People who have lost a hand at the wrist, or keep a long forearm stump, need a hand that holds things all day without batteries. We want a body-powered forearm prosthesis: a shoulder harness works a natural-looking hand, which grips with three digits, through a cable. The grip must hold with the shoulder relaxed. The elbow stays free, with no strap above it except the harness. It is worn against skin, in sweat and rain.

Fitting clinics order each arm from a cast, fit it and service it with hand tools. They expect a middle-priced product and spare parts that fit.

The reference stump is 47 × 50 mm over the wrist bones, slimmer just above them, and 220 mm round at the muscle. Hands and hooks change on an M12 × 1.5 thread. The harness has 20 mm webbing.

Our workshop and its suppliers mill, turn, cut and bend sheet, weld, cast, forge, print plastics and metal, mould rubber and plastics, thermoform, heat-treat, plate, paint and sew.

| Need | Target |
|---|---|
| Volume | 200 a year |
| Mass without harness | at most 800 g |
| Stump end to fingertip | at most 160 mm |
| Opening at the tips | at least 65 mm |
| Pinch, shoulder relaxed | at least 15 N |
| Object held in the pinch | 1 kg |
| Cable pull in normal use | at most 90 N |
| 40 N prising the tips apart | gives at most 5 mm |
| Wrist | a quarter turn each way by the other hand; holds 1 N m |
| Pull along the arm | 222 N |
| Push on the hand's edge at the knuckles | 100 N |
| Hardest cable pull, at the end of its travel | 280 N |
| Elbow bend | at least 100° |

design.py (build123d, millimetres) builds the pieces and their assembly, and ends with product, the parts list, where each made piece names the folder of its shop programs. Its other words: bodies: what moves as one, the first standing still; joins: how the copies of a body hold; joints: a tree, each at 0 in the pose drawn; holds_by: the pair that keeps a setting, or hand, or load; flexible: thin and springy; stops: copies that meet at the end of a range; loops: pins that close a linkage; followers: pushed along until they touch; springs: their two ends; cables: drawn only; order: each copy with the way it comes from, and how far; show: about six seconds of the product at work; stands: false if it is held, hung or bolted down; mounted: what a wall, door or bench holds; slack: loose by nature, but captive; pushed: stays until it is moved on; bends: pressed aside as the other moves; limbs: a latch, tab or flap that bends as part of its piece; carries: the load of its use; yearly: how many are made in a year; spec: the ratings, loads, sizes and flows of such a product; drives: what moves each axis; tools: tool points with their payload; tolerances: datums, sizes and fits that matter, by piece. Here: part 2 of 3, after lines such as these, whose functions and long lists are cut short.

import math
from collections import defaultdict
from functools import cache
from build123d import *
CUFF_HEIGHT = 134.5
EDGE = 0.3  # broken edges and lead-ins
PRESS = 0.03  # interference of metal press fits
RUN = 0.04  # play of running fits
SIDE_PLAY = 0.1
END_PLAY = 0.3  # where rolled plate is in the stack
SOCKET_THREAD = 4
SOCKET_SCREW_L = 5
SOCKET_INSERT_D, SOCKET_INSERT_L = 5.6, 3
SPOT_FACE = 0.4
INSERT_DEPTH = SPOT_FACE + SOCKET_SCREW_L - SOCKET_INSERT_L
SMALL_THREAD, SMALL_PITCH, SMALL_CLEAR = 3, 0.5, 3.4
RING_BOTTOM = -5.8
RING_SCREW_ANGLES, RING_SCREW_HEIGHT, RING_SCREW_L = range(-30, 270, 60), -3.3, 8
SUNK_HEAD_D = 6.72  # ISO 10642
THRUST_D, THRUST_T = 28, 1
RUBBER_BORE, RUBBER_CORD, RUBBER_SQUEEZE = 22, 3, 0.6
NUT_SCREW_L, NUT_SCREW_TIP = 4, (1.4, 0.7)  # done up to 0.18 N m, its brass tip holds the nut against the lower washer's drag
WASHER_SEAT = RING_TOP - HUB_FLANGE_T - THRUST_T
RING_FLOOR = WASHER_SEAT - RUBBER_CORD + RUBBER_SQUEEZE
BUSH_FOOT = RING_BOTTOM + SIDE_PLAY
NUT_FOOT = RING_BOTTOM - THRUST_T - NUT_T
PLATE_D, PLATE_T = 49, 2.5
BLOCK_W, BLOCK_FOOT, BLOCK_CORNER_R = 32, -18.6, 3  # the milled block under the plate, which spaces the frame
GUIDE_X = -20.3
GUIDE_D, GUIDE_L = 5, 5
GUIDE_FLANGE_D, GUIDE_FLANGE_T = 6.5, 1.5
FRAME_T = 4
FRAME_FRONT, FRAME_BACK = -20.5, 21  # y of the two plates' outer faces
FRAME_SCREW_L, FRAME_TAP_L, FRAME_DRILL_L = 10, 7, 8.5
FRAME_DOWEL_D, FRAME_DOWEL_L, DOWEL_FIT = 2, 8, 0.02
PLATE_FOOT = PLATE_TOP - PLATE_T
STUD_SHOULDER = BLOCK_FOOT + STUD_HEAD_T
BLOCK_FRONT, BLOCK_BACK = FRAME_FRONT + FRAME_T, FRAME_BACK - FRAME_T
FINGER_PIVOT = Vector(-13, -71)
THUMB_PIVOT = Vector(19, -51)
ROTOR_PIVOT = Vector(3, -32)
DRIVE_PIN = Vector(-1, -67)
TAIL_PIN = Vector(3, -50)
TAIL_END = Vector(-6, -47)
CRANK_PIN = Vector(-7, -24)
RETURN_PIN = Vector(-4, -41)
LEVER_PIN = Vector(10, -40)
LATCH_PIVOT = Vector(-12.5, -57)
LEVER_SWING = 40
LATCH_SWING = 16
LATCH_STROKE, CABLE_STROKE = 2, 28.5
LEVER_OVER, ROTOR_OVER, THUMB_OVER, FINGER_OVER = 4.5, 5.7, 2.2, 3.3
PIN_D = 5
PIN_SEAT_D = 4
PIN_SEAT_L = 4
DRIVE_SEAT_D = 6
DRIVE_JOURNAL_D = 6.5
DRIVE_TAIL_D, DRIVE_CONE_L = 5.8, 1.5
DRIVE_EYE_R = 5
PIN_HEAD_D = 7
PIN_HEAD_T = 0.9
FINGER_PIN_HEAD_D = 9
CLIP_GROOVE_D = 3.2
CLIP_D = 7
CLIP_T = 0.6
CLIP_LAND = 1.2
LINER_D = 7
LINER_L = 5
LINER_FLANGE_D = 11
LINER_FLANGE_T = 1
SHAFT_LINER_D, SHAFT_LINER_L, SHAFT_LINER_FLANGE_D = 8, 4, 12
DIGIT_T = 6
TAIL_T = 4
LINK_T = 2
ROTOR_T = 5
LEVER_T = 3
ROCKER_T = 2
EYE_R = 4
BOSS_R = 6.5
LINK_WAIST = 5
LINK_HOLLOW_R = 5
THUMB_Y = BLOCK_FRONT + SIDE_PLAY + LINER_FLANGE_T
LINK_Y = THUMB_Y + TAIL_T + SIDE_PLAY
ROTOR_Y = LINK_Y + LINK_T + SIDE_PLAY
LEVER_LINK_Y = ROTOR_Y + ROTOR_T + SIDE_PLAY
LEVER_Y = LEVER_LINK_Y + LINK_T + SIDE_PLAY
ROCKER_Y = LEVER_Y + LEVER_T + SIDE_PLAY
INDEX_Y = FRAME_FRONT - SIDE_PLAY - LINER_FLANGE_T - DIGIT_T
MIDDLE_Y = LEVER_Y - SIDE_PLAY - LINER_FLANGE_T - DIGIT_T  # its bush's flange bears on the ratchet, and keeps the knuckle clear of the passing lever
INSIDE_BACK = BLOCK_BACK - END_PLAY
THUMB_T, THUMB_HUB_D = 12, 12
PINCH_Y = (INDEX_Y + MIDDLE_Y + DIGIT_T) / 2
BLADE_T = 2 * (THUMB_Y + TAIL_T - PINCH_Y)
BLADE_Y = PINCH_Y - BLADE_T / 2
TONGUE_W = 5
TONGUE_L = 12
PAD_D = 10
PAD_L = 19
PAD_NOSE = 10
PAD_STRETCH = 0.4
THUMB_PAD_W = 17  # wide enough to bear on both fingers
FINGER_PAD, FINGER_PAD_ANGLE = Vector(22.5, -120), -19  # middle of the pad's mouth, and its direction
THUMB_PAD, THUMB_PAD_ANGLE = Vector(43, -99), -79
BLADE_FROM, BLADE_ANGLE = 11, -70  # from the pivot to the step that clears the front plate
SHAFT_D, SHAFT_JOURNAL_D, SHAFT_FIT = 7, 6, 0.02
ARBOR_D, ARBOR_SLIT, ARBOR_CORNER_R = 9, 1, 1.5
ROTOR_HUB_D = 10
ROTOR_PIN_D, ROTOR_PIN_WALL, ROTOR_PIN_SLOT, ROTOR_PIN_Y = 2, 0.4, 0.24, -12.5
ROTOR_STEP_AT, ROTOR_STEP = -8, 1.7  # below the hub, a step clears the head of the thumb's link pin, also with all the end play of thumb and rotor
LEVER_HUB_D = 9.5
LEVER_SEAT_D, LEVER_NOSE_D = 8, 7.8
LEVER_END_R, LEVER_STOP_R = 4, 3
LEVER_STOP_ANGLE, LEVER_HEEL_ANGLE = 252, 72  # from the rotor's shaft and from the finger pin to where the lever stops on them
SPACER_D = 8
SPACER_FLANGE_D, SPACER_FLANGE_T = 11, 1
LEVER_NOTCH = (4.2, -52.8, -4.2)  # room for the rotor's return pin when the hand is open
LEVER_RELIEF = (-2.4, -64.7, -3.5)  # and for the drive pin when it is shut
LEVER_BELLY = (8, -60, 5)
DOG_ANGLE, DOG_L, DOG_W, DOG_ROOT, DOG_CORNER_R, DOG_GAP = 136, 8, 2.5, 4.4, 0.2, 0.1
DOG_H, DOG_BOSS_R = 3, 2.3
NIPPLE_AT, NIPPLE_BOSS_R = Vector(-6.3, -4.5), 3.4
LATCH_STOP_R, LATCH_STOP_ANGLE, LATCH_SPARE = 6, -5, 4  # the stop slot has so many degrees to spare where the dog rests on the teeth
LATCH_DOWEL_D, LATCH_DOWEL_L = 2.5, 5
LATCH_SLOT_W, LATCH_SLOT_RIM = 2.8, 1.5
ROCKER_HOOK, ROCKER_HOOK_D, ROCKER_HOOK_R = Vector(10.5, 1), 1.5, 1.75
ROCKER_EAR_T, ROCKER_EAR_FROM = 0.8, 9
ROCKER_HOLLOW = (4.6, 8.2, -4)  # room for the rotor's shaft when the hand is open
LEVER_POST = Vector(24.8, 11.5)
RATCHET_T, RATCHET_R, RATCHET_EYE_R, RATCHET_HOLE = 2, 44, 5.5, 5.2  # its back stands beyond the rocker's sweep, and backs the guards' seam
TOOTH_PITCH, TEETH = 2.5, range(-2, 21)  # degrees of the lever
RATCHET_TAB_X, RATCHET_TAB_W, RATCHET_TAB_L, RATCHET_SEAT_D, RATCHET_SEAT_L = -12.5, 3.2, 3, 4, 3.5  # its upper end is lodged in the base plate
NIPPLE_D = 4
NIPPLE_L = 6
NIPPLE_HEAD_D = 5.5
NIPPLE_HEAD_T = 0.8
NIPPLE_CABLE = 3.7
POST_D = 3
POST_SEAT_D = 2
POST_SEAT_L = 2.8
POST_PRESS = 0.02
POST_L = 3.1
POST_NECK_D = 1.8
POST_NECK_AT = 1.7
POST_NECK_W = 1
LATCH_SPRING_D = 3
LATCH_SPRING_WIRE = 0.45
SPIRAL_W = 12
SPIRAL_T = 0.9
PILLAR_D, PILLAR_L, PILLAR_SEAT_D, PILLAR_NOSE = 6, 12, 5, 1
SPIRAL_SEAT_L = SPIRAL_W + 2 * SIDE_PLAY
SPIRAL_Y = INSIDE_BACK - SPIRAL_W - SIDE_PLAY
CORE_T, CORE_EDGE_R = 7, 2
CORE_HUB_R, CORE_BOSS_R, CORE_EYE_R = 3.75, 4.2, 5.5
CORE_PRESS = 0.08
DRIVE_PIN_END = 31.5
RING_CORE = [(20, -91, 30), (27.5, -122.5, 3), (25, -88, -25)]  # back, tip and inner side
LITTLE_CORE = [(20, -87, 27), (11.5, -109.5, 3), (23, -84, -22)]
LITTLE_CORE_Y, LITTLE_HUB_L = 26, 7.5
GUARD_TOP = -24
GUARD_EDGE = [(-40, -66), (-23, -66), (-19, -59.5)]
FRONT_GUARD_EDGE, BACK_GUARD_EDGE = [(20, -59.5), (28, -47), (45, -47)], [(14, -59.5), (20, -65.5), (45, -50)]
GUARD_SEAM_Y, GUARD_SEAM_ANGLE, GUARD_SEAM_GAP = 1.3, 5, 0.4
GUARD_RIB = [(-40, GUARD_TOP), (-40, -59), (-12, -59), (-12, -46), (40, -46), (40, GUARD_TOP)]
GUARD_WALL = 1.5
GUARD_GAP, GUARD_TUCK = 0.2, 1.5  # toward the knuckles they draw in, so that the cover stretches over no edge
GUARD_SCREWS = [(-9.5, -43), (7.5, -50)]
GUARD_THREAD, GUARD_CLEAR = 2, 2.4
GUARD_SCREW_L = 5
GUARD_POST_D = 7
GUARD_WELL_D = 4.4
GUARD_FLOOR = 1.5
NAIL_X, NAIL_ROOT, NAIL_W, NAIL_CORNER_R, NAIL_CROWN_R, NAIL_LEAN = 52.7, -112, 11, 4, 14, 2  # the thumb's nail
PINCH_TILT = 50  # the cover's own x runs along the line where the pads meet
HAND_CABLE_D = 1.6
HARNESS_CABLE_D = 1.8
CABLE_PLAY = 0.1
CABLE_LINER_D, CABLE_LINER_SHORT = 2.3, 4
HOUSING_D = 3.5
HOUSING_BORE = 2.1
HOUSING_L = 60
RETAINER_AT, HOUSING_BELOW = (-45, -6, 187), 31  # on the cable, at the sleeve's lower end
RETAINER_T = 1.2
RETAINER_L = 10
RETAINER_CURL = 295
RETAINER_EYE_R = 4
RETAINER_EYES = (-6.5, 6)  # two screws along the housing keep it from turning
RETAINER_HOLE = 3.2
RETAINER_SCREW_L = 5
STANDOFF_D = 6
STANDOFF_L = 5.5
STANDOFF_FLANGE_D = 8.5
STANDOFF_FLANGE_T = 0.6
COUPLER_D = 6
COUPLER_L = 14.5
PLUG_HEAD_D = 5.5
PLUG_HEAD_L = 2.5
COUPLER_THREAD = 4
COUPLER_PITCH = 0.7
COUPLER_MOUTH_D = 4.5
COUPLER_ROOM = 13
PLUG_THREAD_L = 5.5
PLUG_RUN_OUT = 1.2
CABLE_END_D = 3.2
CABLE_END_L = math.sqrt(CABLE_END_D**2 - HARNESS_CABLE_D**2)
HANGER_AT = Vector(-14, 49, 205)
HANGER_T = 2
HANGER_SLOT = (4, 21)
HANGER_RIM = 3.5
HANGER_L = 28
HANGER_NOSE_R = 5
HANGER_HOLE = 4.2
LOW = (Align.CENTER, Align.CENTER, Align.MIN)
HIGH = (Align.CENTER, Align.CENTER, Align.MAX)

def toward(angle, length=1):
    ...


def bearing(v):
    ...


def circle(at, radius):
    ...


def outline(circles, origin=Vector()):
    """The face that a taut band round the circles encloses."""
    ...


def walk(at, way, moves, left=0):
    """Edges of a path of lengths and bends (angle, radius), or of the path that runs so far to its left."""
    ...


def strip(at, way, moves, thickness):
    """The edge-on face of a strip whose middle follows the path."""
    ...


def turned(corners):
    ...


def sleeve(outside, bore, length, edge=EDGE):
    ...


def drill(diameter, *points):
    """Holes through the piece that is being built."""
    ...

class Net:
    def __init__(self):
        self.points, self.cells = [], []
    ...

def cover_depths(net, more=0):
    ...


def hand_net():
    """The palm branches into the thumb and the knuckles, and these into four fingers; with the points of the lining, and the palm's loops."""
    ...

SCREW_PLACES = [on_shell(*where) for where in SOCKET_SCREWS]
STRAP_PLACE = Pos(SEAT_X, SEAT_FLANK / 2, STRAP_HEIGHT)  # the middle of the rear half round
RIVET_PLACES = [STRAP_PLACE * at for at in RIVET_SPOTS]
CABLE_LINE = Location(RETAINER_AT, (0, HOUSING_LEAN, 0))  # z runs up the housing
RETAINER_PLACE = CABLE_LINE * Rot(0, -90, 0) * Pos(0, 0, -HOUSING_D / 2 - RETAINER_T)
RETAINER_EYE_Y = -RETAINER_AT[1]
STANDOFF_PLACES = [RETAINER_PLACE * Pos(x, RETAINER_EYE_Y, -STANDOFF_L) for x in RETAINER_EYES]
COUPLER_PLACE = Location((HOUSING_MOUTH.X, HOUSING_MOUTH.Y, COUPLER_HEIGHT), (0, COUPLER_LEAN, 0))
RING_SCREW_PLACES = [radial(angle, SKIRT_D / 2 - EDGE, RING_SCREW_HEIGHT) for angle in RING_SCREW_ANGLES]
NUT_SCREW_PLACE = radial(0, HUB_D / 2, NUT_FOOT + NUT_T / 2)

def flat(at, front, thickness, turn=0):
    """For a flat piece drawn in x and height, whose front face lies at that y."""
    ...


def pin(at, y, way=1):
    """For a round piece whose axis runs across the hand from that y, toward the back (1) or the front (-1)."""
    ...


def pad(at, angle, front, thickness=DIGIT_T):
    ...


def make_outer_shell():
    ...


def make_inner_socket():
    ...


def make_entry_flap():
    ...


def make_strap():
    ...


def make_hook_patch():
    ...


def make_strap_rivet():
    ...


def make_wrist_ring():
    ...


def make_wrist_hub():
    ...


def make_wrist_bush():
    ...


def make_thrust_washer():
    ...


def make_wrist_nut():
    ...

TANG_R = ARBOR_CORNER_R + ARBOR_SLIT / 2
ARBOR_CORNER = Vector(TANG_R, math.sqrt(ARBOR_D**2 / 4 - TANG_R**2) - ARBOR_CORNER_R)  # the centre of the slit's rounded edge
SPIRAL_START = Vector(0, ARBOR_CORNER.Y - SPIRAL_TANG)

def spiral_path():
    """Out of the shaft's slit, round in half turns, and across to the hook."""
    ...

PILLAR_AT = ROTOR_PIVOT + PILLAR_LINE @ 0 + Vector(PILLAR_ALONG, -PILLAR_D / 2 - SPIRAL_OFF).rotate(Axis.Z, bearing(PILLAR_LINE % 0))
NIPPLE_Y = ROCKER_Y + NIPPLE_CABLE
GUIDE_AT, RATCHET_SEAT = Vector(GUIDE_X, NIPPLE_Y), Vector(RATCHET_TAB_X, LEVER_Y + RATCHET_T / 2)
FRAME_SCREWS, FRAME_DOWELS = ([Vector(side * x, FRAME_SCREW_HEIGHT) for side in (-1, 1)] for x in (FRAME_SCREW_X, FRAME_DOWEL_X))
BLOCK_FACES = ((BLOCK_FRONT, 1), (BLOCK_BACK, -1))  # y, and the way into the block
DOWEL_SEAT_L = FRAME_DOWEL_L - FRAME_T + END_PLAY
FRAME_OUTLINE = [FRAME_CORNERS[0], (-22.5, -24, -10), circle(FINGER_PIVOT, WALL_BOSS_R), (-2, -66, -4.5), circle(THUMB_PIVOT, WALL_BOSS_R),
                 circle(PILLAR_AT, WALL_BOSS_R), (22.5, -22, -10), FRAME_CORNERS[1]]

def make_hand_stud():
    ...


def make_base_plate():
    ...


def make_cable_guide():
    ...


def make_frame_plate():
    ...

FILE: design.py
@cache
def palm_core(gap):
    """The room in the cover's palm, less that gap."""
    hand, _, palm = hand_net()
    points, tucked, net = *(hand.inset(cover_depths(hand, gap + more)) for more in (0, GUARD_TUCK)), Net()
    sections = [*([points[v] for v in loop] for loop in palm[2:-1]), [tucked[v] for v in palm[-1]]]
    loops = net.tube([*sections, *([at - (0, 0, drop) for at in sections[k]] for k, drop in ((-1, PAD_D), (0, CUFF_HEIGHT)))])
    net.cap(loops[0][::-1])
    net.cap(loops[-1])
    return net.core(0)


def guard(face, way, edge):
    """The half of the palm's shell that lies on that face of the frame."""
    wells = [pin(Vector(at), face + way * GUARD_FLOOR, way) for at in GUARD_SCREWS]
    with BuildPart() as hollow:
        add(palm_core(GUARD_GAP + GUARD_WALL))
        with BuildSketch(Plane.XZ.offset(-face)):
            Polygon(*GUARD_RIB, align=None)
            add(outline([(x, height, radius + END_PLAY) for x, height, radius in FRAME_OUTLINE]), mode=Mode.SUBTRACT)
        extrude(amount=way * (FRAME_T - END_PLAY), mode=Mode.SUBTRACT)
        with Locations(*(well * Pos(0, 0, -GUARD_FLOOR) for well in wells)):
            Cylinder(GUARD_POST_D / 2, PLATE_D, align=LOW, mode=Mode.SUBTRACT)
    with BuildPart() as piece:
        with BuildSketch(Plane.XZ):
            Polygon((GUARD_EDGE[0][0], GUARD_TOP), *GUARD_EDGE, *edge, (edge[-1][0], GUARD_TOP), align=None)
        extrude(amount=PLATE_D, both=True)
        split(bisect_by=Plane((0, GUARD_SEAM_Y + way * GUARD_SEAM_GAP / 2, 0), z_dir=toward(GUARD_SEAM_ANGLE + 90 * way)))
        add(palm_core(GUARD_GAP), mode=Mode.INTERSECT)
        add(hollow.part, mode=Mode.SUBTRACT)
        with Locations(*wells):
            Cylinder(GUARD_WELL_D / 2, PLATE_D, align=LOW, mode=Mode.SUBTRACT)
            Cylinder(GUARD_CLEAR / 2, GUARD_FLOOR, align=HIGH, mode=Mode.SUBTRACT)
    return piece.part


def make_front_guard():
    return guard(FRAME_FRONT, -1, FRONT_GUARD_EDGE)


def make_back_guard():
    return guard(FRAME_BACK, 1, BACK_GUARD_EDGE)


# ---- Digits

def tongue(at, angle, right, left):
    """The circles of a digit's end, which goes into its pad; right and left are the bends that lead into it, as (distance back, radius)."""
    place = lambda along, across, radius: circle(at + toward(angle, along) + toward(angle + 90, across), radius)
    return [place(-right[0], right[1] - TONGUE_W / 2, right[1]), place(TONGUE_L - TONGUE_W / 2, 0, TONGUE_W / 2), place(-left[0], TONGUE_W / 2 - left[1], left[1])]


FINGER_OUTLINE = [circle(FINGER_PIVOT, 5.5), *tongue(FINGER_PAD, FINGER_PAD_ANGLE, (8, 20), (0, -16)), (25, -84, -25), circle(DRIVE_PIN, DRIVE_EYE_R)]
THUMB_OUTLINE = [circle(TAIL_END, 4.5), (14, -75, -15), *tongue(THUMB_PAD, THUMB_PAD_ANGLE, (0, -20), (17, 25)), circle(THUMB_PIVOT, BOSS_R)]


def make_finger():
    with BuildPart() as finger:
        extrude(outline(FINGER_OUTLINE, FINGER_PIVOT), DIGIT_T)
        drill(LINER_D, (0, 0))
        drill(DRIVE_SEAT_D, DRIVE_PIN - FINGER_PIVOT)
    return finger.part


def make_thumb():
    with BuildPart() as thumb:
        extrude(Pos(0, 0, THUMB_T) * outline(THUMB_OUTLINE, THUMB_PIVOT), BLADE_T, dir=(0, 0, -1))
        Cylinder(THUMB_HUB_D / 2, THUMB_T, align=LOW)
        with BuildSketch(Plane((0, 0, THUMB_T), x_dir=toward(BLADE_ANGLE))):
            with Locations((BLADE_FROM, 0)):
                Rectangle(PLATE_D, 2 * PLATE_D, align=(Align.MAX, Align.CENTER))
        extrude(amount=BLADE_Y - THUMB_Y, mode=Mode.SUBTRACT)
        drill(LINER_D, (0, 0))
        drill(PIN_SEAT_D, TAIL_PIN - THUMB_PIVOT, TAIL_END - THUMB_PIVOT)
    return thumb.part


def pad_profile():
    with BuildSketch(Plane.XZ) as half:
        with BuildLine():
            Polyline((0, PAD_L), (0, 0), (PAD_D / 2, 0), (PAD_D / 2, PAD_L - PAD_NOSE))
            EllipticalCenterArc((0, PAD_L - PAD_NOSE), PAD_D / 2, PAD_NOSE, arc_size=90)
        make_face()
    return half.sketch


def make_fingertip_pad():
    with BuildPart() as tip:
        revolve(pad_profile(), Axis.Z)
        Box(DIGIT_T - PAD_STRETCH, TONGUE_W - PAD_STRETCH, TONGUE_L, align=LOW, mode=Mode.SUBTRACT)
    return tip.part


def make_thumb_pad():
    half, side = (THUMB_PAD_W - PAD_D) / 2, Rot(0, 0, -90) * pad_profile()
    with BuildPart() as tip:
        extrude(side + side.mirror(Plane.XZ), half, dir=(1, 0, 0))
        revolve(Pos(half, 0, 0) * side, Axis((half, 0, 0), (0, 0, 1)), 180)
        mirror(about=Plane.YZ)
        Box(BLADE_T - PAD_STRETCH, TONGUE_W - PAD_STRETCH, TONGUE_L, align=LOW, mode=Mode.SUBTRACT)
    return tip.part


def flanged_bush(bore, outside, length, flange):
    end = LINER_FLANGE_T - length
    return turned([(bore, end), (outside, end, EDGE), (outside, 0), (flange, 0), (flange, LINER_FLANGE_T), (bore, LINER_FLANGE_T, EDGE)])


def make_digit_bush():
    return flanged_bush(PIN_D, LINER_D, LINER_L, LINER_FLANGE_D)


def make_shaft_bush():
    return flanged_bush(SHAFT_JOURNAL_D, SHAFT_LINER_D, SHAFT_LINER_L, SHAFT_LINER_FLANGE_D)


RING_CORE_Y, RING_HUB_Y = INSIDE_BACK - CORE_T, LEVER_Y + RATCHET_T + END_PLAY
LITTLE_HUB_Y = FRAME_BACK + END_PLAY
CORE_HOLES = {PIN_D + SIDE_PLAY: Vector(), DRIVE_TAIL_D: DRIVE_PIN - FINGER_PIVOT}


def finger_core(circles, hub, hub_from, hub_to):
    """A round-edged core, with a hub of that section between two levels."""
    with BuildPart() as core:
        extrude(outline(circles, FINGER_PIVOT), CORE_T)
        fillet(core.edges().filter_by(Plane.XY), CORE_EDGE_R)
        extrude(Pos(0, 0, hub_from) * hub, hub_to - hub_from, dir=(0, 0, 1))
        for diameter, at in CORE_HOLES.items():
            drill(diameter, at)
    return core.part


def make_ring_finger_core():
    hub = Face(Wire.make_circle(CORE_HUB_R))
    return finger_core([circle(FINGER_PIVOT, CORE_EYE_R), *RING_CORE, circle(DRIVE_PIN, CORE_EYE_R)], hub, 0, INSIDE_BACK - RING_HUB_Y)


def make_little_finger_core():
    hub = outline([circle(FINGER_PIVOT, CORE_BOSS_R), circle(DRIVE_PIN, CORE_EYE_R - EDGE)], FINGER_PIVOT)
    front = LITTLE_CORE_Y + CORE_T - LITTLE_HUB_Y
    return finger_core([circle(DRIVE_PIN, CORE_EYE_R), *LITTLE_CORE], hub, front - LITTLE_HUB_L, front)


def make_hand_cover():
    net, lining, _ = hand_net()
    with BuildPart() as nail:
        with BuildSketch(Plane.YZ):
            RectangleRounded(NAIL_W, PAD_L, NAIL_CORNER_R, align=(Align.CENTER, Align.MAX))
        extrude(amount=NAIL_CORNER_R, both=True)
        with Locations((-NAIL_CROWN_R, 0, 0)):
            Cylinder(NAIL_CROWN_R, 3 * PAD_L, rotation=(0, 0, 180), mode=Mode.SUBTRACT)
    with BuildPart() as cover:
        add(net.between(*([p.rotate(Axis.Y, -PINCH_TILT) for p in points] for points in (net.points, lining))))
        add(Rot(0, -PINCH_TILT, 0) * Location((NAIL_X, PINCH_Y, NAIL_ROOT), (0, NAIL_LEAN, 0)) * nail.part, mode=Mode.SUBTRACT)
    return cover.part


# ---- Linkage

ROTOR_HUB_L = ROTOR_Y - THUMB_Y
ROTOR_OUTLINE = [circle(ROTOR_PIVOT, BOSS_R), circle(CRANK_PIN, EYE_R), circle(RETURN_PIN, EYE_R)]
ROTOR_PIN_Z = ROTOR_Y + ROTOR_T - ROTOR_PIN_Y
SHAFT_STEPS = [y - FRAME_FRONT for y in (THUMB_Y, ROCKER_Y + ROCKER_T + END_PLAY + SIDE_PLAY, INSIDE_BACK, FRAME_BACK + LINER_FLANGE_T)]
SHAFT_PROFILE = [(0, 0), (SHAFT_JOURNAL_D - RUN, 0, 2 * EDGE), (SHAFT_JOURNAL_D - RUN, SHAFT_STEPS[0]), (SHAFT_D - SHAFT_FIT, SHAFT_STEPS[0], EDGE), (SHAFT_D - SHAFT_FIT, SHAFT_STEPS[1]),
                 (ARBOR_D, SHAFT_STEPS[1], EDGE), (ARBOR_D, SHAFT_STEPS[2], EDGE), (SHAFT_JOURNAL_D - RUN, SHAFT_STEPS[2]), (SHAFT_JOURNAL_D - RUN, SHAFT_STEPS[3], 2 * EDGE), (0, SHAFT_STEPS[3])]


def on_lever(at, angle):
    """Where a fixed point lies on the lever, when this has opened so far."""
    return THUMB_PIVOT + (at - THUMB_PIVOT).rotate(Axis.Z, angle)


LEVER_STOP = on_lever(ROTOR_PIVOT, LEVER_SWING) + toward(LEVER_STOP_ANGLE, SHAFT_D / 2 + LEVER_STOP_R)
LEVER_HEEL = on_lever(FINGER_PIVOT, -LEVER_OVER) + toward(LEVER_HEEL_ANGLE, RATCHET_EYE_R + LEVER_END_R)
LATCH_STOP = LATCH_PIVOT + toward(LATCH_STOP_ANGLE, LATCH_STOP_R)
LEVER_OUTLINE = [circle(THUMB_PIVOT, BOSS_R), circle(LEVER_PIN, EYE_R), LEVER_NOTCH, circle(LEVER_STOP, LEVER_STOP_R),
                 circle(LATCH_PIVOT, LEVER_END_R), circle(LEVER_HEEL, LEVER_END_R), LEVER_RELIEF, LEVER_BELLY]
LEVER_HOLES = {LEVER_SEAT_D: [THUMB_PIVOT], PIN_SEAT_D: [LEVER_PIN, LATCH_PIVOT], LATCH_DOWEL_D - DOWEL_FIT: [LATCH_STOP], POST_SEAT_D: [LATCH_PIVOT + LEVER_POST]}
DOG_AT = Vector((DOG_ROOT + DOG_L) / 2, -DOG_W / 2).rotate(Axis.Z, DOG_ANGLE)
ROCKER_OUTLINE = [circle(NIPPLE_AT, NIPPLE_BOSS_R), circle(toward(LATCH_STOP_ANGLE - LATCH_SPARE, LATCH_STOP_R), LATCH_SLOT_W / 2 + LATCH_SLOT_RIM),
                  circle(ROCKER_HOOK, ROCKER_HOOK_R), ROCKER_HOLLOW, circle(DOG_AT, DOG_BOSS_R)]
ROCKER_BORE = PIN_D + SIDE_PLAY
DRIVE_STEPS = [DIGIT_T, MIDDLE_Y - INDEX_Y, MIDDLE_Y - INDEX_Y + DIGIT_T, DRIVE_PIN_END - INDEX_Y]
DRIVE_PROFILE = [(0, 0), (DRIVE_SEAT_D + PRESS, 0, EDGE), (DRIVE_SEAT_D + PRESS, DRIVE_STEPS[0]), (DRIVE_JOURNAL_D - RUN, DRIVE_STEPS[0]),
                 (DRIVE_JOURNAL_D - RUN, DRIVE_STEPS[1]), (DRIVE_SEAT_D + PRESS, DRIVE_STEPS[1]), (DRIVE_SEAT_D + PRESS, DRIVE_STEPS[2]),
                 (DRIVE_TAIL_D + CORE_PRESS, DRIVE_STEPS[2] + DRIVE_CONE_L), (DRIVE_TAIL_D + CORE_PRESS, DRIVE_STEPS[3], EDGE), (0, DRIVE_STEPS[3])]
JOURNAL_L = LINK_T + 2 * SIDE_PLAY
LINK_PIN_PROFILE = [(0, -JOURNAL_L - PIN_HEAD_T), (PIN_HEAD_D, -JOURNAL_L - PIN_HEAD_T, EDGE), (PIN_HEAD_D, -JOURNAL_L), (PIN_D - RUN, -JOURNAL_L),
                    (PIN_D - RUN, 0), (PIN_SEAT_D + PRESS, 0), (PIN_SEAT_D + PRESS, PIN_SEAT_L, EDGE), (0, PIN_SEAT_L)]
SPACER_L, SPACER_BORE = SPIRAL_SEAT_L + SPACER_FLANGE_T, PIN_D + SIDE_PLAY
SPACER_Y = INSIDE_BACK - SPACER_L
SPACER_PROFILE = [(SPACER_BORE, 0, EDGE), (SPACER_FLANGE_D, 0, EDGE), (SPACER_FLANGE_D, SPACER_FLANGE_T), (SPACER_D, SPACER_FLANGE_T),
                  (SPACER_D, SPACER_L, EDGE), (SPACER_BORE, SPACER_L, EDGE)]
LEVER_HUB_ENDS = [LEVER_Y + LEVER_T - y for y in (SPACER_Y - SIDE_PLAY, BLADE_Y + THUMB_T + LINER_FLANGE_T + SIDE_PLAY)]  # from its shoulder behind the lever
LEVER_HUB_PROFILE = [(PIN_D, LEVER_HUB_ENDS[0], EDGE), (LEVER_HUB_D, LEVER_HUB_ENDS[0], EDGE), (LEVER_HUB_D, 0), (LEVER_SEAT_D + PRESS, 0), (LEVER_SEAT_D + PRESS, LEVER_T),
                     (LEVER_NOSE_D, LEVER_T + 2 * EDGE), (LEVER_NOSE_D, LEVER_HUB_ENDS[1], EDGE), (PIN_D, LEVER_HUB_ENDS[1], EDGE)]
PILLAR_PROFILE = [(0, EDGE - FRAME_T), (PILLAR_SEAT_D + PRESS, EDGE - FRAME_T, EDGE), (PILLAR_SEAT_D + PRESS, 0), (PILLAR_D, 0), (PILLAR_D, PILLAR_L, PILLAR_NOSE), (0, PILLAR_L)]
NIPPLE_PROFILE = [(0, -NIPPLE_HEAD_T), (NIPPLE_HEAD_D, -NIPPLE_HEAD_T, EDGE), (NIPPLE_HEAD_D, 0), (NIPPLE_D - SIDE_PLAY, 0), (NIPPLE_D - SIDE_PLAY, NIPPLE_L, EDGE), (0, NIPPLE_L)]
NECK = (POST_NECK_AT - POST_NECK_W / 2, POST_NECK_AT + POST_NECK_W / 2)
POST_PROFILE = [(0, -POST_SEAT_L), (POST_SEAT_D + POST_PRESS, -POST_SEAT_L, EDGE), (POST_SEAT_D + POST_PRESS, 0), (POST_D, 0), (POST_D, NECK[0]), (POST_NECK_D, NECK[0]),
                (POST_NECK_D, NECK[1]), (POST_D, NECK[1]), (POST_D, POST_L, EDGE), (0, POST_L)]
CLIP_YS = [FRAME_BACK + END_PLAY + SIDE_PLAY, LITTLE_HUB_Y + LITTLE_HUB_L + END_PLAY]  # of the thumb's pin and the fingers'
LATCH_SPRING_ENDS = [Vector((LATCH_PIVOT + at).X, LEVER_Y + LEVER_T + POST_NECK_AT, (LATCH_PIVOT + at).Y) for at in (LEVER_POST, ROCKER_HOOK)]
LATCH_SPRING_WAY = (LATCH_SPRING_ENDS[1] - LATCH_SPRING_ENDS[0]).normalized()
LATCH_SPRING_L = round((LATCH_SPRING_ENDS[1] - LATCH_SPRING_ENDS[0]).length - POST_D / 2 - ROCKER_HOOK_R - 2 * EDGE, 1)


def headed_pin(head_d, head_y, clip_y):
    """The profile of a cross pin, from its head to its clip."""
    groove, d = clip_y - head_y, PIN_D - RUN
    end = groove + CLIP_T + SIDE_PLAY / 2
    return [(0, -PIN_HEAD_T), (head_d, -PIN_HEAD_T, EDGE), (head_d, 0), (d, 0), (d, groove), (CLIP_GROOVE_D, groove),
            (CLIP_GROOVE_D, end), (d, end), (d, end + CLIP_LAND, EDGE), (0, end + CLIP_LAND)]


CROSS_PIN_PROFILE, FINGER_PIN_PROFILE = headed_pin(PIN_HEAD_D, FRAME_FRONT, CLIP_YS[0]), headed_pin(FINGER_PIN_HEAD_D, INDEX_Y - SIDE_PLAY, CLIP_YS[1])


def link_face(a, b, far_eye):
    half, waist = (b - a).length / 2, LINK_WAIST / 2 + LINK_HOLLOW_R
    return outline([(-half, 0, EYE_R), (0, -waist, -LINK_HOLLOW_R), (half, 0, EYE_R + (far_eye - PIN_D) / 2), (0, waist, -LINK_HOLLOW_R)])


def link(a, b, far_eye=PIN_D):
    with BuildPart() as piece:
        extrude(link_face(a, b, far_eye), LINK_T)
        for side, eye in ((-1, PIN_D), (1, far_eye)):
            drill(eye, (side * (b - a).length / 2, 0))
    return piece.part


def link_place(a, b, front):
    return flat((a + b) / 2, front, LINK_T, bearing(b - a))


def make_finger_link():
    return link(TAIL_PIN, DRIVE_PIN, DRIVE_JOURNAL_D)


def make_rotor_link():
    return link(CRANK_PIN, TAIL_END)


def make_lever_link():
    return link(RETURN_PIN, LEVER_PIN)


def make_rotor():
    with BuildPart() as rotor:
        extrude(outline(ROTOR_OUTLINE, ROTOR_PIVOT), ROTOR_T)
        Cylinder(ROTOR_HUB_D / 2, ROTOR_T + ROTOR_HUB_L, align=LOW)
        with Locations((0, ROTOR_STEP_AT, ROTOR_T)):
            Box(PLATE_D, PLATE_D, ROTOR_STEP, align=(Align.CENTER, Align.MAX, Align.MAX), mode=Mode.SUBTRACT)
        drill(SHAFT_D, (0, 0))
        drill(PIN_SEAT_D, CRANK_PIN - ROTOR_PIVOT, RETURN_PIN - ROTOR_PIVOT)
        with Locations(Location((0, 0, ROTOR_PIN_Z), (0, 90, 0))):
            Cylinder(ROTOR_PIN_D / 2, 2 * ROTOR_HUB_D, mode=Mode.SUBTRACT)
    return rotor.part


SLIT_ROUND_FROM = SPIRAL_Y - FRAME_FRONT
SLIT_ROOT = SLIT_ROUND_FROM - ARBOR_SLIT / 2


def make_rotor_shaft():
    """Its z runs from front to back, so the slit's rounded mouth, which is uppermost, lies toward -y."""
    with BuildPart() as shaft:
        add(turned(SHAFT_PROFILE))
        with Locations((0, 0, SLIT_ROOT)):
            Box(ARBOR_SLIT, 2 * ARBOR_D, SHAFT_STEPS[3], align=LOW, mode=Mode.SUBTRACT)
        with BuildSketch(Plane.XY.offset(SLIT_ROUND_FROM), mode=Mode.PRIVATE) as mouth:
            with Locations((0, -ARBOR_CORNER.Y)):
                Rectangle(TANG_R, ARBOR_D, align=(Align.MIN, Align.MAX))
            with Locations((TANG_R, -ARBOR_CORNER.Y)):
                Circle(ARBOR_CORNER_R, mode=Mode.SUBTRACT)
        extrude(mouth.sketch + mouth.sketch.mirror(Plane.YZ), SHAFT_STEPS[3], dir=(0, 0, 1), mode=Mode.SUBTRACT)
        revolve(mouth.sketch, Axis((0, 0, SLIT_ROUND_FROM), (0, 1, 0)), 180, mode=Mode.SUBTRACT)
        with Locations(Location((0, 0, ROTOR_PIN_Y - FRAME_FRONT), (0, 90, 0))):
            Cylinder(ROTOR_PIN_D / 2, ARBOR_D, mode=Mode.SUBTRACT)
    return shaft.part


def make_closing_spring():
    with BuildPart() as spring:
        extrude(strip(SPIRAL_START, 90, spiral_path(), SPIRAL_T), SPIRAL_W, dir=(0, 0, 1))
    return spring.part


def make_cable_lever():
    with BuildPart() as lever:
        extrude(outline(LEVER_OUTLINE, THUMB_PIVOT), LEVER_T)
        for diameter, points in LEVER_HOLES.items():
            drill(diameter, *(at - THUMB_PIVOT for at in points))
    return lever.part


LATCH_SLOT_PLAY = math.degrees((LATCH_SLOT_W - LATCH_DOWEL_D) / 2 / LATCH_STOP_R)
LATCH_SLOT_ENDS = (LATCH_STOP_ANGLE - LATCH_SPARE, LATCH_STOP_ANGLE + LATCH_SWING - LATCH_SLOT_PLAY)


def dog_face():
    with BuildSketch() as dog:
        with Locations(DOG_AT):
            RectangleRounded(DOG_L - DOG_ROOT, DOG_W, DOG_CORNER_R, rotation=DOG_ANGLE)
    return dog.sketch


def make_latch_rocker():
    with BuildPart() as rocker:
        with BuildSketch():
            add(outline(ROCKER_OUTLINE))
            SlotArc(CenterArc((0, 0), LATCH_STOP_R, LATCH_SLOT_ENDS[0], LATCH_SLOT_ENDS[1] - LATCH_SLOT_ENDS[0], mode=Mode.PRIVATE), LATCH_SLOT_W, mode=Mode.SUBTRACT)
        extrude(amount=ROCKER_T)
        extrude(dog_face(), ROCKER_T + DOG_H)
        with Locations((ROCKER_EAR_FROM, 0, ROCKER_EAR_T)):
            Box(PLATE_D, PLATE_D, ROCKER_T, align=(Align.MIN, Align.CENTER, Align.MIN), mode=Mode.SUBTRACT)
        for diameter, at in ((ROCKER_BORE, Vector()), (NIPPLE_D, NIPPLE_AT), (ROCKER_HOOK_D, ROCKER_HOOK)):
            drill(diameter, at)
    return rocker.part


def ratchet_face():
    """Teeth about the lever's pivot, from the eye on the finger pin up to the tab."""
    root = LATCH_PIVOT + toward(DOG_ANGLE, DOG_L + DOG_GAP)
    face = (root - on_lever(root, TOOTH_PITCH)).dot(toward(DOG_ANGLE - 90)) / math.cos(math.radians(TOOTH_PITCH))
    teeth = [on_lever(at, -k * TOOTH_PITCH) for k in TEETH for at in (root, root + toward(DOG_ANGLE - 90, face))]
    top, foot = BLOCK_FOOT - END_PLAY, bearing(FINGER_PIVOT - THUMB_PIVOT)
    tab = [(RATCHET_TAB_X + side * RATCHET_TAB_W / 2, height) for side, height in ((1, top), (1, top + RATCHET_TAB_L), (-1, top + RATCHET_TAB_L), (-1, top))]
    back = [THUMB_PIVOT + toward(angle, RATCHET_R) for angle in (150, 180, foot)]
    with BuildSketch() as ratchet:
        with BuildLine():
            Polyline(back[2], FINGER_PIVOT, *teeth, (teeth[-1].X, top), *tab, back[0])
            ThreePointArc(*back)
        make_face()
        with Locations(FINGER_PIVOT):
            Circle(RATCHET_EYE_R)
            Circle(RATCHET_HOLE / 2, mode=Mode.SUBTRACT)
    return ratchet.sketch


def make_ratchet():
    with BuildPart() as ratchet:
        extrude(ratchet_face(), RATCHET_T, dir=(0, 0, 1))
    return ratchet.part


def make_drive_pin():
    return turned(DRIVE_PROFILE)


def make_link_pin():
    return turned(LINK_PIN_PROFILE)


def make_cross_pin():
    return turned(CROSS_PIN_PROFILE)


def make_finger_pin():
    return turned(FINGER_PIN_PROFILE)


def make_lever_hub():
    return turned(LEVER_HUB_PROFILE)


def make_spring_spacer():
    return turned(SPACER_PROFILE)


def make_spring_pillar():
    return turned(PILLAR_PROFILE)


def make_spring_post():
    return turned(POST_PROFILE)


def make_latch_spring():  # the space that its coils take, without the two loops
    with BuildPart() as spring:
        Cylinder(LATCH_SPRING_D / 2, LATCH_SPRING_L, align=LOW)
        Cylinder(LATCH_SPRING_D / 2 - LATCH_SPRING_WIRE, LATCH_SPRING_L, align=LOW, mode=Mode.SUBTRACT)
    return spring.part


def make_cable_nipple():
    with BuildPart() as nipple:
        add(turned(NIPPLE_PROFILE))
        with Locations(Location((0, 0, NIPPLE_CABLE), (90, 0, 0))):
            Cylinder((HARNESS_CABLE_D + CABLE_PLAY) / 2, NIPPLE_D, mode=Mode.SUBTRACT)
    return nipple.part


# ---- Cable fittings

STANDOFF_PROFILE = [(SMALL_THREAD, 0), (STANDOFF_FLANGE_D, 0), (STANDOFF_FLANGE_D, STANDOFF_FLANGE_T), (STANDOFF_D, STANDOFF_FLANGE_T),
                    (STANDOFF_D, STANDOFF_L, EDGE), (SMALL_THREAD, STANDOFF_L)]
COUPLER_CORE, COUPLER_THREAD_L, COUPLER_MOUTH = COUPLER_THREAD - COUPLER_PITCH, PLUG_THREAD_L + 1.5, PLUG_RUN_OUT + COUPLER_PITCH
COUPLER_PROFILE = [(HAND_CABLE_D + CABLE_PLAY, 0), (COUPLER_D, 0, 0.8), (COUPLER_D, COUPLER_L, EDGE), (COUPLER_MOUTH_D, COUPLER_L),
                   (COUPLER_MOUTH_D, COUPLER_L - COUPLER_MOUTH), (COUPLER_THREAD, COUPLER_L - COUPLER_MOUTH), (COUPLER_THREAD, COUPLER_L - COUPLER_THREAD_L),
                   (COUPLER_CORE, COUPLER_L - COUPLER_THREAD_L), (COUPLER_CORE, COUPLER_L - COUPLER_ROOM), (HAND_CABLE_D + CABLE_PLAY, COUPLER_L - COUPLER_ROOM - 0.5)]
CABLE_END_AT = COUPLER_L - COUPLER_ROOM - 0.45  # it seats in the drill's cone
PLUG_PROFILE = [(HARNESS_CABLE_D + CABLE_PLAY, -PLUG_THREAD_L), (COUPLER_THREAD, -PLUG_THREAD_L, 0.5), (COUPLER_THREAD, 0), (PLUG_HEAD_D, 0),
                (PLUG_HEAD_D, PLUG_HEAD_L, 0.6), (HARNESS_CABLE_D + CABLE_PLAY, PLUG_HEAD_L)]
HANGER_BAR = HANGER_L - HANGER_RIM - HANGER_SLOT[0] / 2
HANGER_HALF = (HANGER_SLOT[1] - HANGER_SLOT[0]) / 2

HANGER_OUTLINE = [(0, 0, HANGER_NOSE_R), *((HANGER_BAR, side * HANGER_HALF, HANGER_RIM + HANGER_SLOT[0] / 2) for side in (-1, 1))]


def retainer_tab():
    with BuildSketch() as tab:
        Rectangle(RETAINER_L, RETAINER_EYE_Y, align=Align.MIN)
        SlotCenterPoint((sum(RETAINER_EYES) / 2, RETAINER_EYE_Y), (RETAINER_EYES[1], RETAINER_EYE_Y), 2 * RETAINER_EYE_R)
        with Locations(*((x, RETAINER_EYE_Y) for x in RETAINER_EYES)):
            Circle(RETAINER_HOLE / 2, mode=Mode.SUBTRACT)
    return tab.sketch


def make_housing_retainer():
    curl = strip(Vector(0, RETAINER_T / 2), 180, [(-RETAINER_CURL, (HOUSING_D + RETAINER_T) / 2)], RETAINER_T)
    with BuildPart() as retainer:
        extrude(retainer_tab(), RETAINER_T)
        extrude(Plane.YZ * curl, RETAINER_L, dir=(1, 0, 0))
    return retainer.part


def make_retainer_post():
    return turned(STANDOFF_PROFILE)


def make_cable_housing():
    return turned(sleeve(HOUSING_D, HOUSING_BORE, HOUSING_L, 0.2))


def make_coupler_sleeve():
    return turned(COUPLER_PROFILE)


def make_coupler_plug():
    return turned(PLUG_PROFILE)


def hanger_plate():
    with BuildSketch() as plate:
        add(outline(HANGER_OUTLINE))
        Circle(HANGER_HOLE / 2, mode=Mode.SUBTRACT)
        with Locations((HANGER_BAR, 0)):
            SlotOverall(HANGER_SLOT[1], HANGER_SLOT[0], rotation=90, mode=Mode.SUBTRACT)
    return plate.sketch


def make_harness_hanger():
    with BuildPart() as hanger:
        extrude(hanger_plate(), HANGER_T)
    return hanger.part


def make_cable_end():  # as swaged
    with BuildPart() as ball:
        with Locations((0, 0, CABLE_END_L / 2)):
            Sphere(CABLE_END_D / 2)
        drill(HARNESS_CABLE_D, (0, 0))
    return ball.part


# ---- Standard parts

def button_screw(d, length):
    """ISO 7380."""
    head, height, key = 1.9 * d, 0.55 * d, {3: 2, 4: 2.5}[d]
    with BuildPart() as screw:
        with BuildSketch(Plane.XZ):
            with BuildLine():
                Polyline((0.4 * d, height), (0, height), (0, -length), (0.38 * d, -length), (d / 2, 0.12 * d - length), (d / 2, 0), (head / 2, 0), (head / 2, 0.15 * height))
                RadiusArc((head / 2, 0.15 * height), (0.4 * d, height), -1.1 * d)
            make_face()
        revolve(axis=Axis.Z)
        with BuildSketch(Plane.XY.offset(height)):
            RegularPolygon(key / 2, 6, major_radius=False)
        extrude(amount=-0.6 * height, mode=Mode.SUBTRACT)
    return screw.part


def make_socket_screw():
    return button_screw(SOCKET_THREAD, SOCKET_SCREW_L)


def make_frame_screw():
    return button_screw(SMALL_THREAD, FRAME_SCREW_L)


def make_retainer_screw():
    return button_screw(SMALL_THREAD, RETAINER_SCREW_L)


def with_socket(profile, top, key, depth):
    with BuildPart() as screw:
        add(turned(profile))
        with BuildSketch(Plane.XY.offset(top)):
            RegularPolygon(key / 2, 6, major_radius=False)
        extrude(amount=-depth, mode=Mode.SUBTRACT)
    return screw.part


def make_guard_screw():
    """ISO 4762."""
    d = GUARD_THREAD
    return with_socket([(0, -GUARD_SCREW_L), (d, -GUARD_SCREW_L, 0.12 * d), (d, 0), (1.9 * d, 0), (1.9 * d, d, 0.1 * d), (0, d)], d, 1.5, 1.1)


def make_ring_screw():
    """ISO 10642."""
    d = SMALL_THREAD
    return with_socket([(0, -RING_SCREW_L), (d, -RING_SCREW_L, 0.1 * d), (d, (d - SUNK_HEAD_D) / 2), (SUNK_HEAD_D, 0), (0, 0)], 0, 2, 1.1)


def make_nut_screw():
    """A set screw with a brass tip."""
    tip_d, tip_l = NUT_SCREW_TIP
    return with_socket([(0, 0), (tip_d, 0), (tip_d, tip_l), (SMALL_THREAD, tip_l, EDGE), (SMALL_THREAD, NUT_SCREW_L, EDGE), (0, NUT_SCREW_L)], NUT_SCREW_L, 1.5, 1.2)


def make_socket_insert():  # at its hole's size, without the knurl
    return turned([(SOCKET_THREAD, 0), (SOCKET_INSERT_D, 0), (SOCKET_INSERT_D, -SOCKET_INSERT_L), (SOCKET_THREAD, -SOCKET_INSERT_L)])


def make_friction_ring():
    with BuildPart() as ring:
        Torus((RUBBER_BORE + RUBBER_CORD) / 2, RUBBER_CORD / 2)
    return ring.part


def dowel(d, length):
    """ISO 2338."""
    return turned([(0, 0), (d, 0, 0.1 * d), (d, length, 0.1 * d), (0, length)])


def make_frame_dowel():
    return dowel(FRAME_DOWEL_D, FRAME_DOWEL_L)


def make_latch_stop_pin():
    return dowel(LATCH_DOWEL_D, LATCH_DOWEL_L)


def make_rotor_pin():
    """ISO 8752."""
    with BuildPart() as piece:
        add(turned(sleeve(ROTOR_PIN_D, ROTOR_PIN_D - 2 * ROTOR_PIN_WALL, ROTOR_HUB_D, ROTOR_PIN_WALL / 3)))
        Box(ROTOR_PIN_D, ROTOR_PIN_SLOT, ROTOR_HUB_D, align=(Align.MIN, Align.CENTER, Align.MIN), mode=Mode.SUBTRACT)
    return piece.part


def make_pin_clip():
    with BuildPart() as clip:
        with BuildSketch():
            Circle(CLIP_D / 2)
            Circle(CLIP_GROOVE_D / 2, mode=Mode.SUBTRACT)
            Rectangle(CLIP_D, 0.85 * CLIP_GROOVE_D, align=(Align.MIN, Align.CENTER), mode=Mode.SUBTRACT)
        extrude(amount=CLIP_T)
    return clip.part


UP = Pos(0, 0, CUFF_HEIGHT)
HANGER_PLACE = Pos(HANGER_AT) * Rot(90, 0, 0) * Pos(0, 0, -NIPPLE_CABLE)
GUARD_SCREW_PLACES = [pin(Vector(at), face + way * GUARD_FLOOR, way) for face, way in ((FRAME_FRONT, -1), (FRAME_BACK, 1)) for at in GUARD_SCREWS]
# Swaged balls: two in the coupler, one under each nipple
CABLE_END_PLACES = [COUPLER_PLACE * Pos(0, 0, CABLE_END_AT), COUPLER_PLACE * Pos(0, 0, COUPLER_L - PLUG_THREAD_L - CABLE_END_L),
                    *(Pos(at) * Pos(0, 0, (SIDE_PLAY - NIPPLE_D) / 2 - CABLE_END_L) for at in (HANGER_AT, pin(LATCH_PIVOT + NIPPLE_AT, NIPPLE_Y).position))]

if __name__ == "__main__":
    finger, bush, tip, link_pin = make_finger(), make_digit_bush(), make_fingertip_pad(), make_link_pin()
    washer, nipple = make_thrust_washer(), make_cable_nipple()
    assembly = Compound(children=[
        UP * make_outer_shell(),  # Outer shell-1
        UP * make_inner_socket(),  # Inner socket-1
        UP * make_entry_flap(),  # Entry flap-1
        UP * STRAP_PLACE * make_strap(),  # Strap-1
        UP * STRAP_PLACE * make_hook_patch(),  # Hook patch-1
        *[UP * place * make_strap_rivet() for place in RIVET_PLACES],  # Strap rivet
        *[UP * place * Pos(0, 0, -INSERT_DEPTH) * make_socket_insert() for place in SCREW_PLACES],  # Socket insert
        *[UP * place * Pos(0, 0, -SPOT_FACE) * make_socket_screw() for place in SCREW_PLACES],  # Socket screw
        *[UP * place * make_retainer_post() for place in STANDOFF_PLACES],  # Retainer post
        UP * RETAINER_PLACE * make_housing_retainer(),  # Housing retainer-1
        *[UP * place * Pos(0, 0, STANDOFF_L + RETAINER_T) * make_retainer_screw() for place in STANDOFF_PLACES],  # Retainer screw
        UP * CABLE_LINE * Pos(0, 0, -HOUSING_BELOW) * make_cable_housing(),  # Cable housing-1
        UP * COUPLER_PLACE * make_coupler_sleeve(),  # Coupler sleeve-1
        *[UP * place * make_cable_end() for place in CABLE_END_PLACES],  # Cable end
        UP * COUPLER_PLACE * Pos(0, 0, COUPLER_L) * make_coupler_plug(),  # Coupler plug-1
        UP * HANGER_PLACE * Rot(0, 0, -90) * make_harness_hanger(),  # Harness hanger-1
        UP * HANGER_PLACE * nipple,  # Cable nipple-1
        UP * make_wrist_ring(),  # Wrist ring-1
        *[UP * place * make_ring_screw() for place in RING_SCREW_PLACES],  # Ring screw
        UP * Pos(0, 0, BUSH_FOOT) * make_wrist_bush(),  # Wrist bush-1
        UP * Pos(0, 0, (RING_FLOOR + WASHER_SEAT) / 2) * make_friction_ring(),  # Friction ring-1
        *[UP * Pos(0, 0, height) * washer for height in (WASHER_SEAT, RING_BOTTOM - THRUST_T)],  # Thrust washer
        UP * make_wrist_hub(),  # Wrist hub-1
        UP * Pos(0, 0, NUT_FOOT) * make_wrist_nut(),  # Wrist nut-1
        UP * NUT_SCREW_PLACE * make_nut_screw(),  # Nut screw-1
        UP * Pos(0, 0, STUD_SHOULDER) * make_hand_stud(),  # Hand stud-1
        UP * make_base_plate(),  # Base plate-1
        UP * Pos(GUIDE_AT.X, GUIDE_AT.Y, PLATE_FOOT) * make_cable_guide(),  # Cable guide-1
        *[UP * flat(Vector(), y, FRAME_T) * make_frame_plate() for y in (FRAME_FRONT, BLOCK_BACK)],  # Frame plate
        *[UP * pin(at, y + way * DOWEL_SEAT_L, -way) * make_frame_dowel() for y, way in BLOCK_FACES for at in FRAME_DOWELS],  # Frame dowel
        *[UP * pin(at, y - way * FRAME_T, -way) * make_frame_screw() for y, way in BLOCK_FACES for at in FRAME_SCREWS],  # Frame screw
        *[UP * pin(ROTOR_PIVOT, y) * make_shaft_bush() for y in (BLOCK_FRONT, FRAME_BACK)],  # Shaft bush
        UP * pin(PILLAR_AT, BLOCK_BACK, -1) * make_spring_pillar(),  # Spring pillar-1
        UP * pin(THUMB_PIVOT, FRAME_FRONT) * make_cross_pin(),  # Cross pin-1
        UP * pin(FINGER_PIVOT, INDEX_Y - SIDE_PLAY) * make_finger_pin(),  # Finger pin-1
        *[UP * pin(at, y) * Rot(0, 0, -90) * make_pin_clip() for at, y in zip((THUMB_PIVOT, FINGER_PIVOT), CLIP_YS)],  # Pin clip
        UP * flat(Vector(), LEVER_Y, RATCHET_T) * make_ratchet(),  # Ratchet-1
        UP * pin(THUMB_PIVOT, SPACER_Y) * make_spring_spacer(),  # Spring spacer-1
        UP * flat(ROTOR_PIVOT, SPIRAL_Y, SPIRAL_W) * make_closing_spring(),  # Closing spring-1
        UP * make_front_guard(),  # Front guard-1
        UP * make_back_guard(),  # Back guard-1
        *[UP * place * make_guard_screw() for place in GUARD_SCREW_PLACES],  # Guard screw
        *[UP * flat(FINGER_PIVOT, y, DIGIT_T) * finger for y in (INDEX_Y, MIDDLE_Y)],  # Finger
        UP * pin(FINGER_PIVOT, INDEX_Y + DIGIT_T) * bush,  # Digit bush-1
        UP * pin(FINGER_PIVOT, MIDDLE_Y + DIGIT_T) * bush,  # Digit bush-2
        *[UP * pad(FINGER_PAD, FINGER_PAD_ANGLE, y) * tip for y in (INDEX_Y, MIDDLE_Y)],  # Fingertip pad
        UP * pin(DRIVE_PIN, INDEX_Y) * make_drive_pin(),  # Drive pin-1
        UP * flat(FINGER_PIVOT, RING_CORE_Y, CORE_T) * make_ring_finger_core(),  # Ring finger core-1
        UP * flat(FINGER_PIVOT, LITTLE_CORE_Y, CORE_T) * make_little_finger_core(),  # Little finger core-1
        UP * flat(THUMB_PIVOT, BLADE_Y, THUMB_T) * make_thumb(),  # Thumb-1
        UP * pin(THUMB_PIVOT, THUMB_Y, -1) * bush,  # Digit bush-3
        UP * pin(THUMB_PIVOT, BLADE_Y + THUMB_T) * bush,  # Digit bush-4
        UP * pad(THUMB_PAD, THUMB_PAD_ANGLE, BLADE_Y, BLADE_T) * make_thumb_pad(),  # Thumb pad-1
        *[UP * pin(at, THUMB_Y + TAIL_T, -1) * link_pin for at in (TAIL_PIN, TAIL_END)],  # Link pin
        UP * link_place(TAIL_PIN, DRIVE_PIN, LINK_Y) * make_finger_link(),  # Finger link-1
        UP * link_place(CRANK_PIN, TAIL_END, LINK_Y) * make_rotor_link(),  # Rotor link-1
        UP * link_place(RETURN_PIN, LEVER_PIN, LEVER_LINK_Y) * make_lever_link(),  # Lever link-1
        UP * flat(ROTOR_PIVOT, ROTOR_Y, ROTOR_T) * make_rotor(),  # Rotor-1
        UP * pin(ROTOR_PIVOT, FRAME_FRONT) * make_rotor_shaft(),  # Rotor shaft-1
        UP * Pos(ROTOR_PIVOT.X - ROTOR_HUB_D / 2, ROTOR_PIN_Y, ROTOR_PIVOT.Y) * Rot(0, 90, 0) * make_rotor_pin(),  # Rotor pin-1
        UP * pin(CRANK_PIN, ROTOR_Y) * link_pin,  # Link pin-3
        UP * pin(RETURN_PIN, ROTOR_Y + ROTOR_T, -1) * link_pin,  # Link pin-4
        UP * flat(THUMB_PIVOT, LEVER_Y, LEVER_T) * make_cable_lever(),  # Cable lever-1
        UP * pin(THUMB_PIVOT, LEVER_Y + LEVER_T, -1) * make_lever_hub(),  # Lever hub-1
        UP * pin(LEVER_PIN, LEVER_Y) * link_pin,  # Link pin-5
        UP * pin(LATCH_PIVOT, LEVER_Y + LEVER_T, -1) * link_pin,  # Link pin-6
        UP * pin(LATCH_STOP, ROCKER_Y + ROCKER_T, -1) * make_latch_stop_pin(),  # Latch stop pin-1
        UP * pin(LATCH_PIVOT + LEVER_POST, LEVER_Y + LEVER_T) * make_spring_post(),  # Spring post-1
        UP * flat(LATCH_PIVOT, ROCKER_Y, ROCKER_T) * make_latch_rocker(),  # Latch rocker-1
        UP * pin(LATCH_PIVOT + NIPPLE_AT, ROCKER_Y) * nipple,  # Cable nipple-2
        UP * Plane(LATCH_SPRING_ENDS[0] + LATCH_SPRING_WAY * (POST_D / 2 + EDGE), z_dir=LATCH_SPRING_WAY).location * make_latch_spring(),  # Latch spring-1
        UP * Rot(0, PINCH_TILT, 0) * make_hand_cover(),  # Hand cover-1
    ])


# ---- The product

def spot(x, y, height):
    return [x, y, height + CUFF_HEIGHT]


def across(at, y=0):
    return spot(at.X, y, at.Y)


def along(place, z=0):
    return list((UP * place * Pos(0, 0, z)).position)


def way(place, sign=1):
    return list(Plane(place).z_dir * sign)


def made(folder, material, finish, **more):
    return {"folder": folder, "material": material, "finish": finish, **more}


def thread(male, d, pitch, start, end):
    return {"male": male, "d": d, "pitch": pitch, "from": start, "to": end}


def hinge(name, on, at, y, sense, **more):
    return {"name": name, "type": "hinge", "on": on, "moves": name, "at": across(at, y), "axis": [0, sense, 0], **more}


def put(copies, side=None, travel=30, **more):
    return {"put": copies if isinstance(copies, list) else [copies], **({"from": side, "travel": travel} if side else {}), **more}


def numbered(name, *numbers):
    return [f"{name}-{k}" for k in numbers]


ABOVE, BELOW, FRONT, BACK = [0, 0, 1], [0, 0, -1], [0, -1, 0], [0, 1, 0]
SKIN, SOCKET_SKIN, HAND_SKIN = "#c67f55 paint", "#cf8c62 paint", "#b66f4a silicone"
HARNESS_CABLE, HAND_CABLE = "#dfe3ea plastic", "#d9c7a8 plastic"
ALLOY, STAINLESS, PIN_STEEL = "aluminium 6061-T6", "stainless steel 303", "stainless steel 420"
BRASS, BRONZE, ACETAL = "brass C360", "phosphor bronze", "acetal (POM)"
ANODISED = "anodised aluminium"
SPIRAL_TIP = walk(SPIRAL_START, 90, spiral_path())[-1] @ 1
CORES = ["Ring finger core-1", "Little finger core-1"]
OPEN = {"latch": LATCH_SWING}
WRIST_TURN = 90  # palm up, palm down
LINER_WAY = [["forearm", along(COUPLER_PLACE, -CABLE_LINER_SHORT), way(COUPLER_PLACE, -1)], ["forearm", spot(-41.5, -3, 62), [0.22, 0.07, -0.97]],
             ["hand", spot(-25.2, 4, 4), [0.3, 0.04, -0.95]], ["hand", spot(-21.6, 4.7, -4.5), [0.35, 0.02, -0.94]],
             *(["hand", spot(GUIDE_X, NIPPLE_Y, PLATE_FOOT - GUIDE_FLANGE_T + height), BELOW] for height in (GUIDE_L / 2, 0))]
GRASP = [{"move": {"cable pull": -pull, "latch": latch, "lever": lever}, "seconds": seconds} for pull, latch, lever, seconds in
         ((LATCH_STROKE, LATCH_SWING, 0, 0.2), (CABLE_STROKE, LATCH_SWING, LEVER_SWING, 1), (LATCH_STROKE, LATCH_SWING, 0, 0.8), (0, 0, 0, 0.2))]

product = {
    "name": "Cable-operated forearm prosthesis with a three-digit prosthetic hand",
    "yearly": 200,
    "pieces": {
        "Outer shell": made("outer_shell", "PA12", SKIN),
        "Inner socket": made("inner_socket", "PA12", SKIN),
        "Entry flap": made("entry_flap", "PA12", SOCKET_SKIN),
        "Strap": made("strap", "fabric", "#e2c39c fabric"),
        "Hook patch": {"bought": "self-adhesive hook tape 32 wide, 30 long", "material": "fabric", "finish": "#e2c39c fabric", "grams": 0.5},
        "Strap rivet": {"bought": "tubular rivet 3 x 0.5 x 4.5, DIN 7340, brass, grips 2.7", "material": "brass", "finish": "nickel", "grams": 0.2},
        "Socket insert": {"bought": "heat-set insert M4 x 3, brass, 6.3 over its knurl, for a 5.6 hole", "material": "brass", "finish": "brass", "grams": 0.35,
                          "threads": [thread(False, SOCKET_THREAD, 0.7, [0, 0, 0], [0, 0, -SOCKET_INSERT_L])]},
        "Socket screw": {"bought": "ISO7380 M4x5", "finish": "stainless steel"},
        "Retainer post": made("retainer_post", BRASS, "brass", threads=[thread(False, SMALL_THREAD, SMALL_PITCH, [0, 0, STANDOFF_L], [0, 0, 0])]),
        "Housing retainer": made("housing_retainer", "stainless steel 304", "stainless steel"),
        "Retainer screw": {"bought": "ISO7380 M3x5", "finish": "stainless steel"},
        "Cable housing": {"bought": "wound steel cable housing 3.5 x 2.1, lined, 60 long", "material": "spring steel", "finish": "blackened steel", "grams": 2.4},
        "Coupler sleeve": made("coupler_sleeve", STAINLESS, "stainless steel", threads=[thread(False, COUPLER_THREAD, COUPLER_PITCH, [0, 0, COUPLER_L - COUPLER_MOUTH], [0, 0, COUPLER_L - COUPLER_THREAD_L])]),
        "Coupler plug": made("coupler_plug", STAINLESS, "stainless steel", threads=[thread(True, COUPLER_THREAD, COUPLER_PITCH, [0, 0, -PLUG_RUN_OUT], [0, 0, -PLUG_THREAD_L])]),
        "Harness hanger": made("harness_hanger", "stainless steel 304", "stainless steel"),
        "Cable end": {"bought": "swaged ball terminal 3.2, stainless, for coated rope to 1.8", "material": "stainless steel", "finish": "stainless steel", "grams": 0.08},
        "Wrist ring": made("wrist_ring", BRASS, "brass"),
        "Ring screw": {"bought": "ISO10642 M3x8", "finish": "stainless steel"},
        "Wrist bush": made("wrist_bush", ACETAL, "white plastic"),
        "Friction ring": {"bought": "ORING 22x3", "material": "rubber EPDM", "finish": "black rubber"},
        "Thrust washer": made("thrust_washer", ACETAL, "white plastic"),
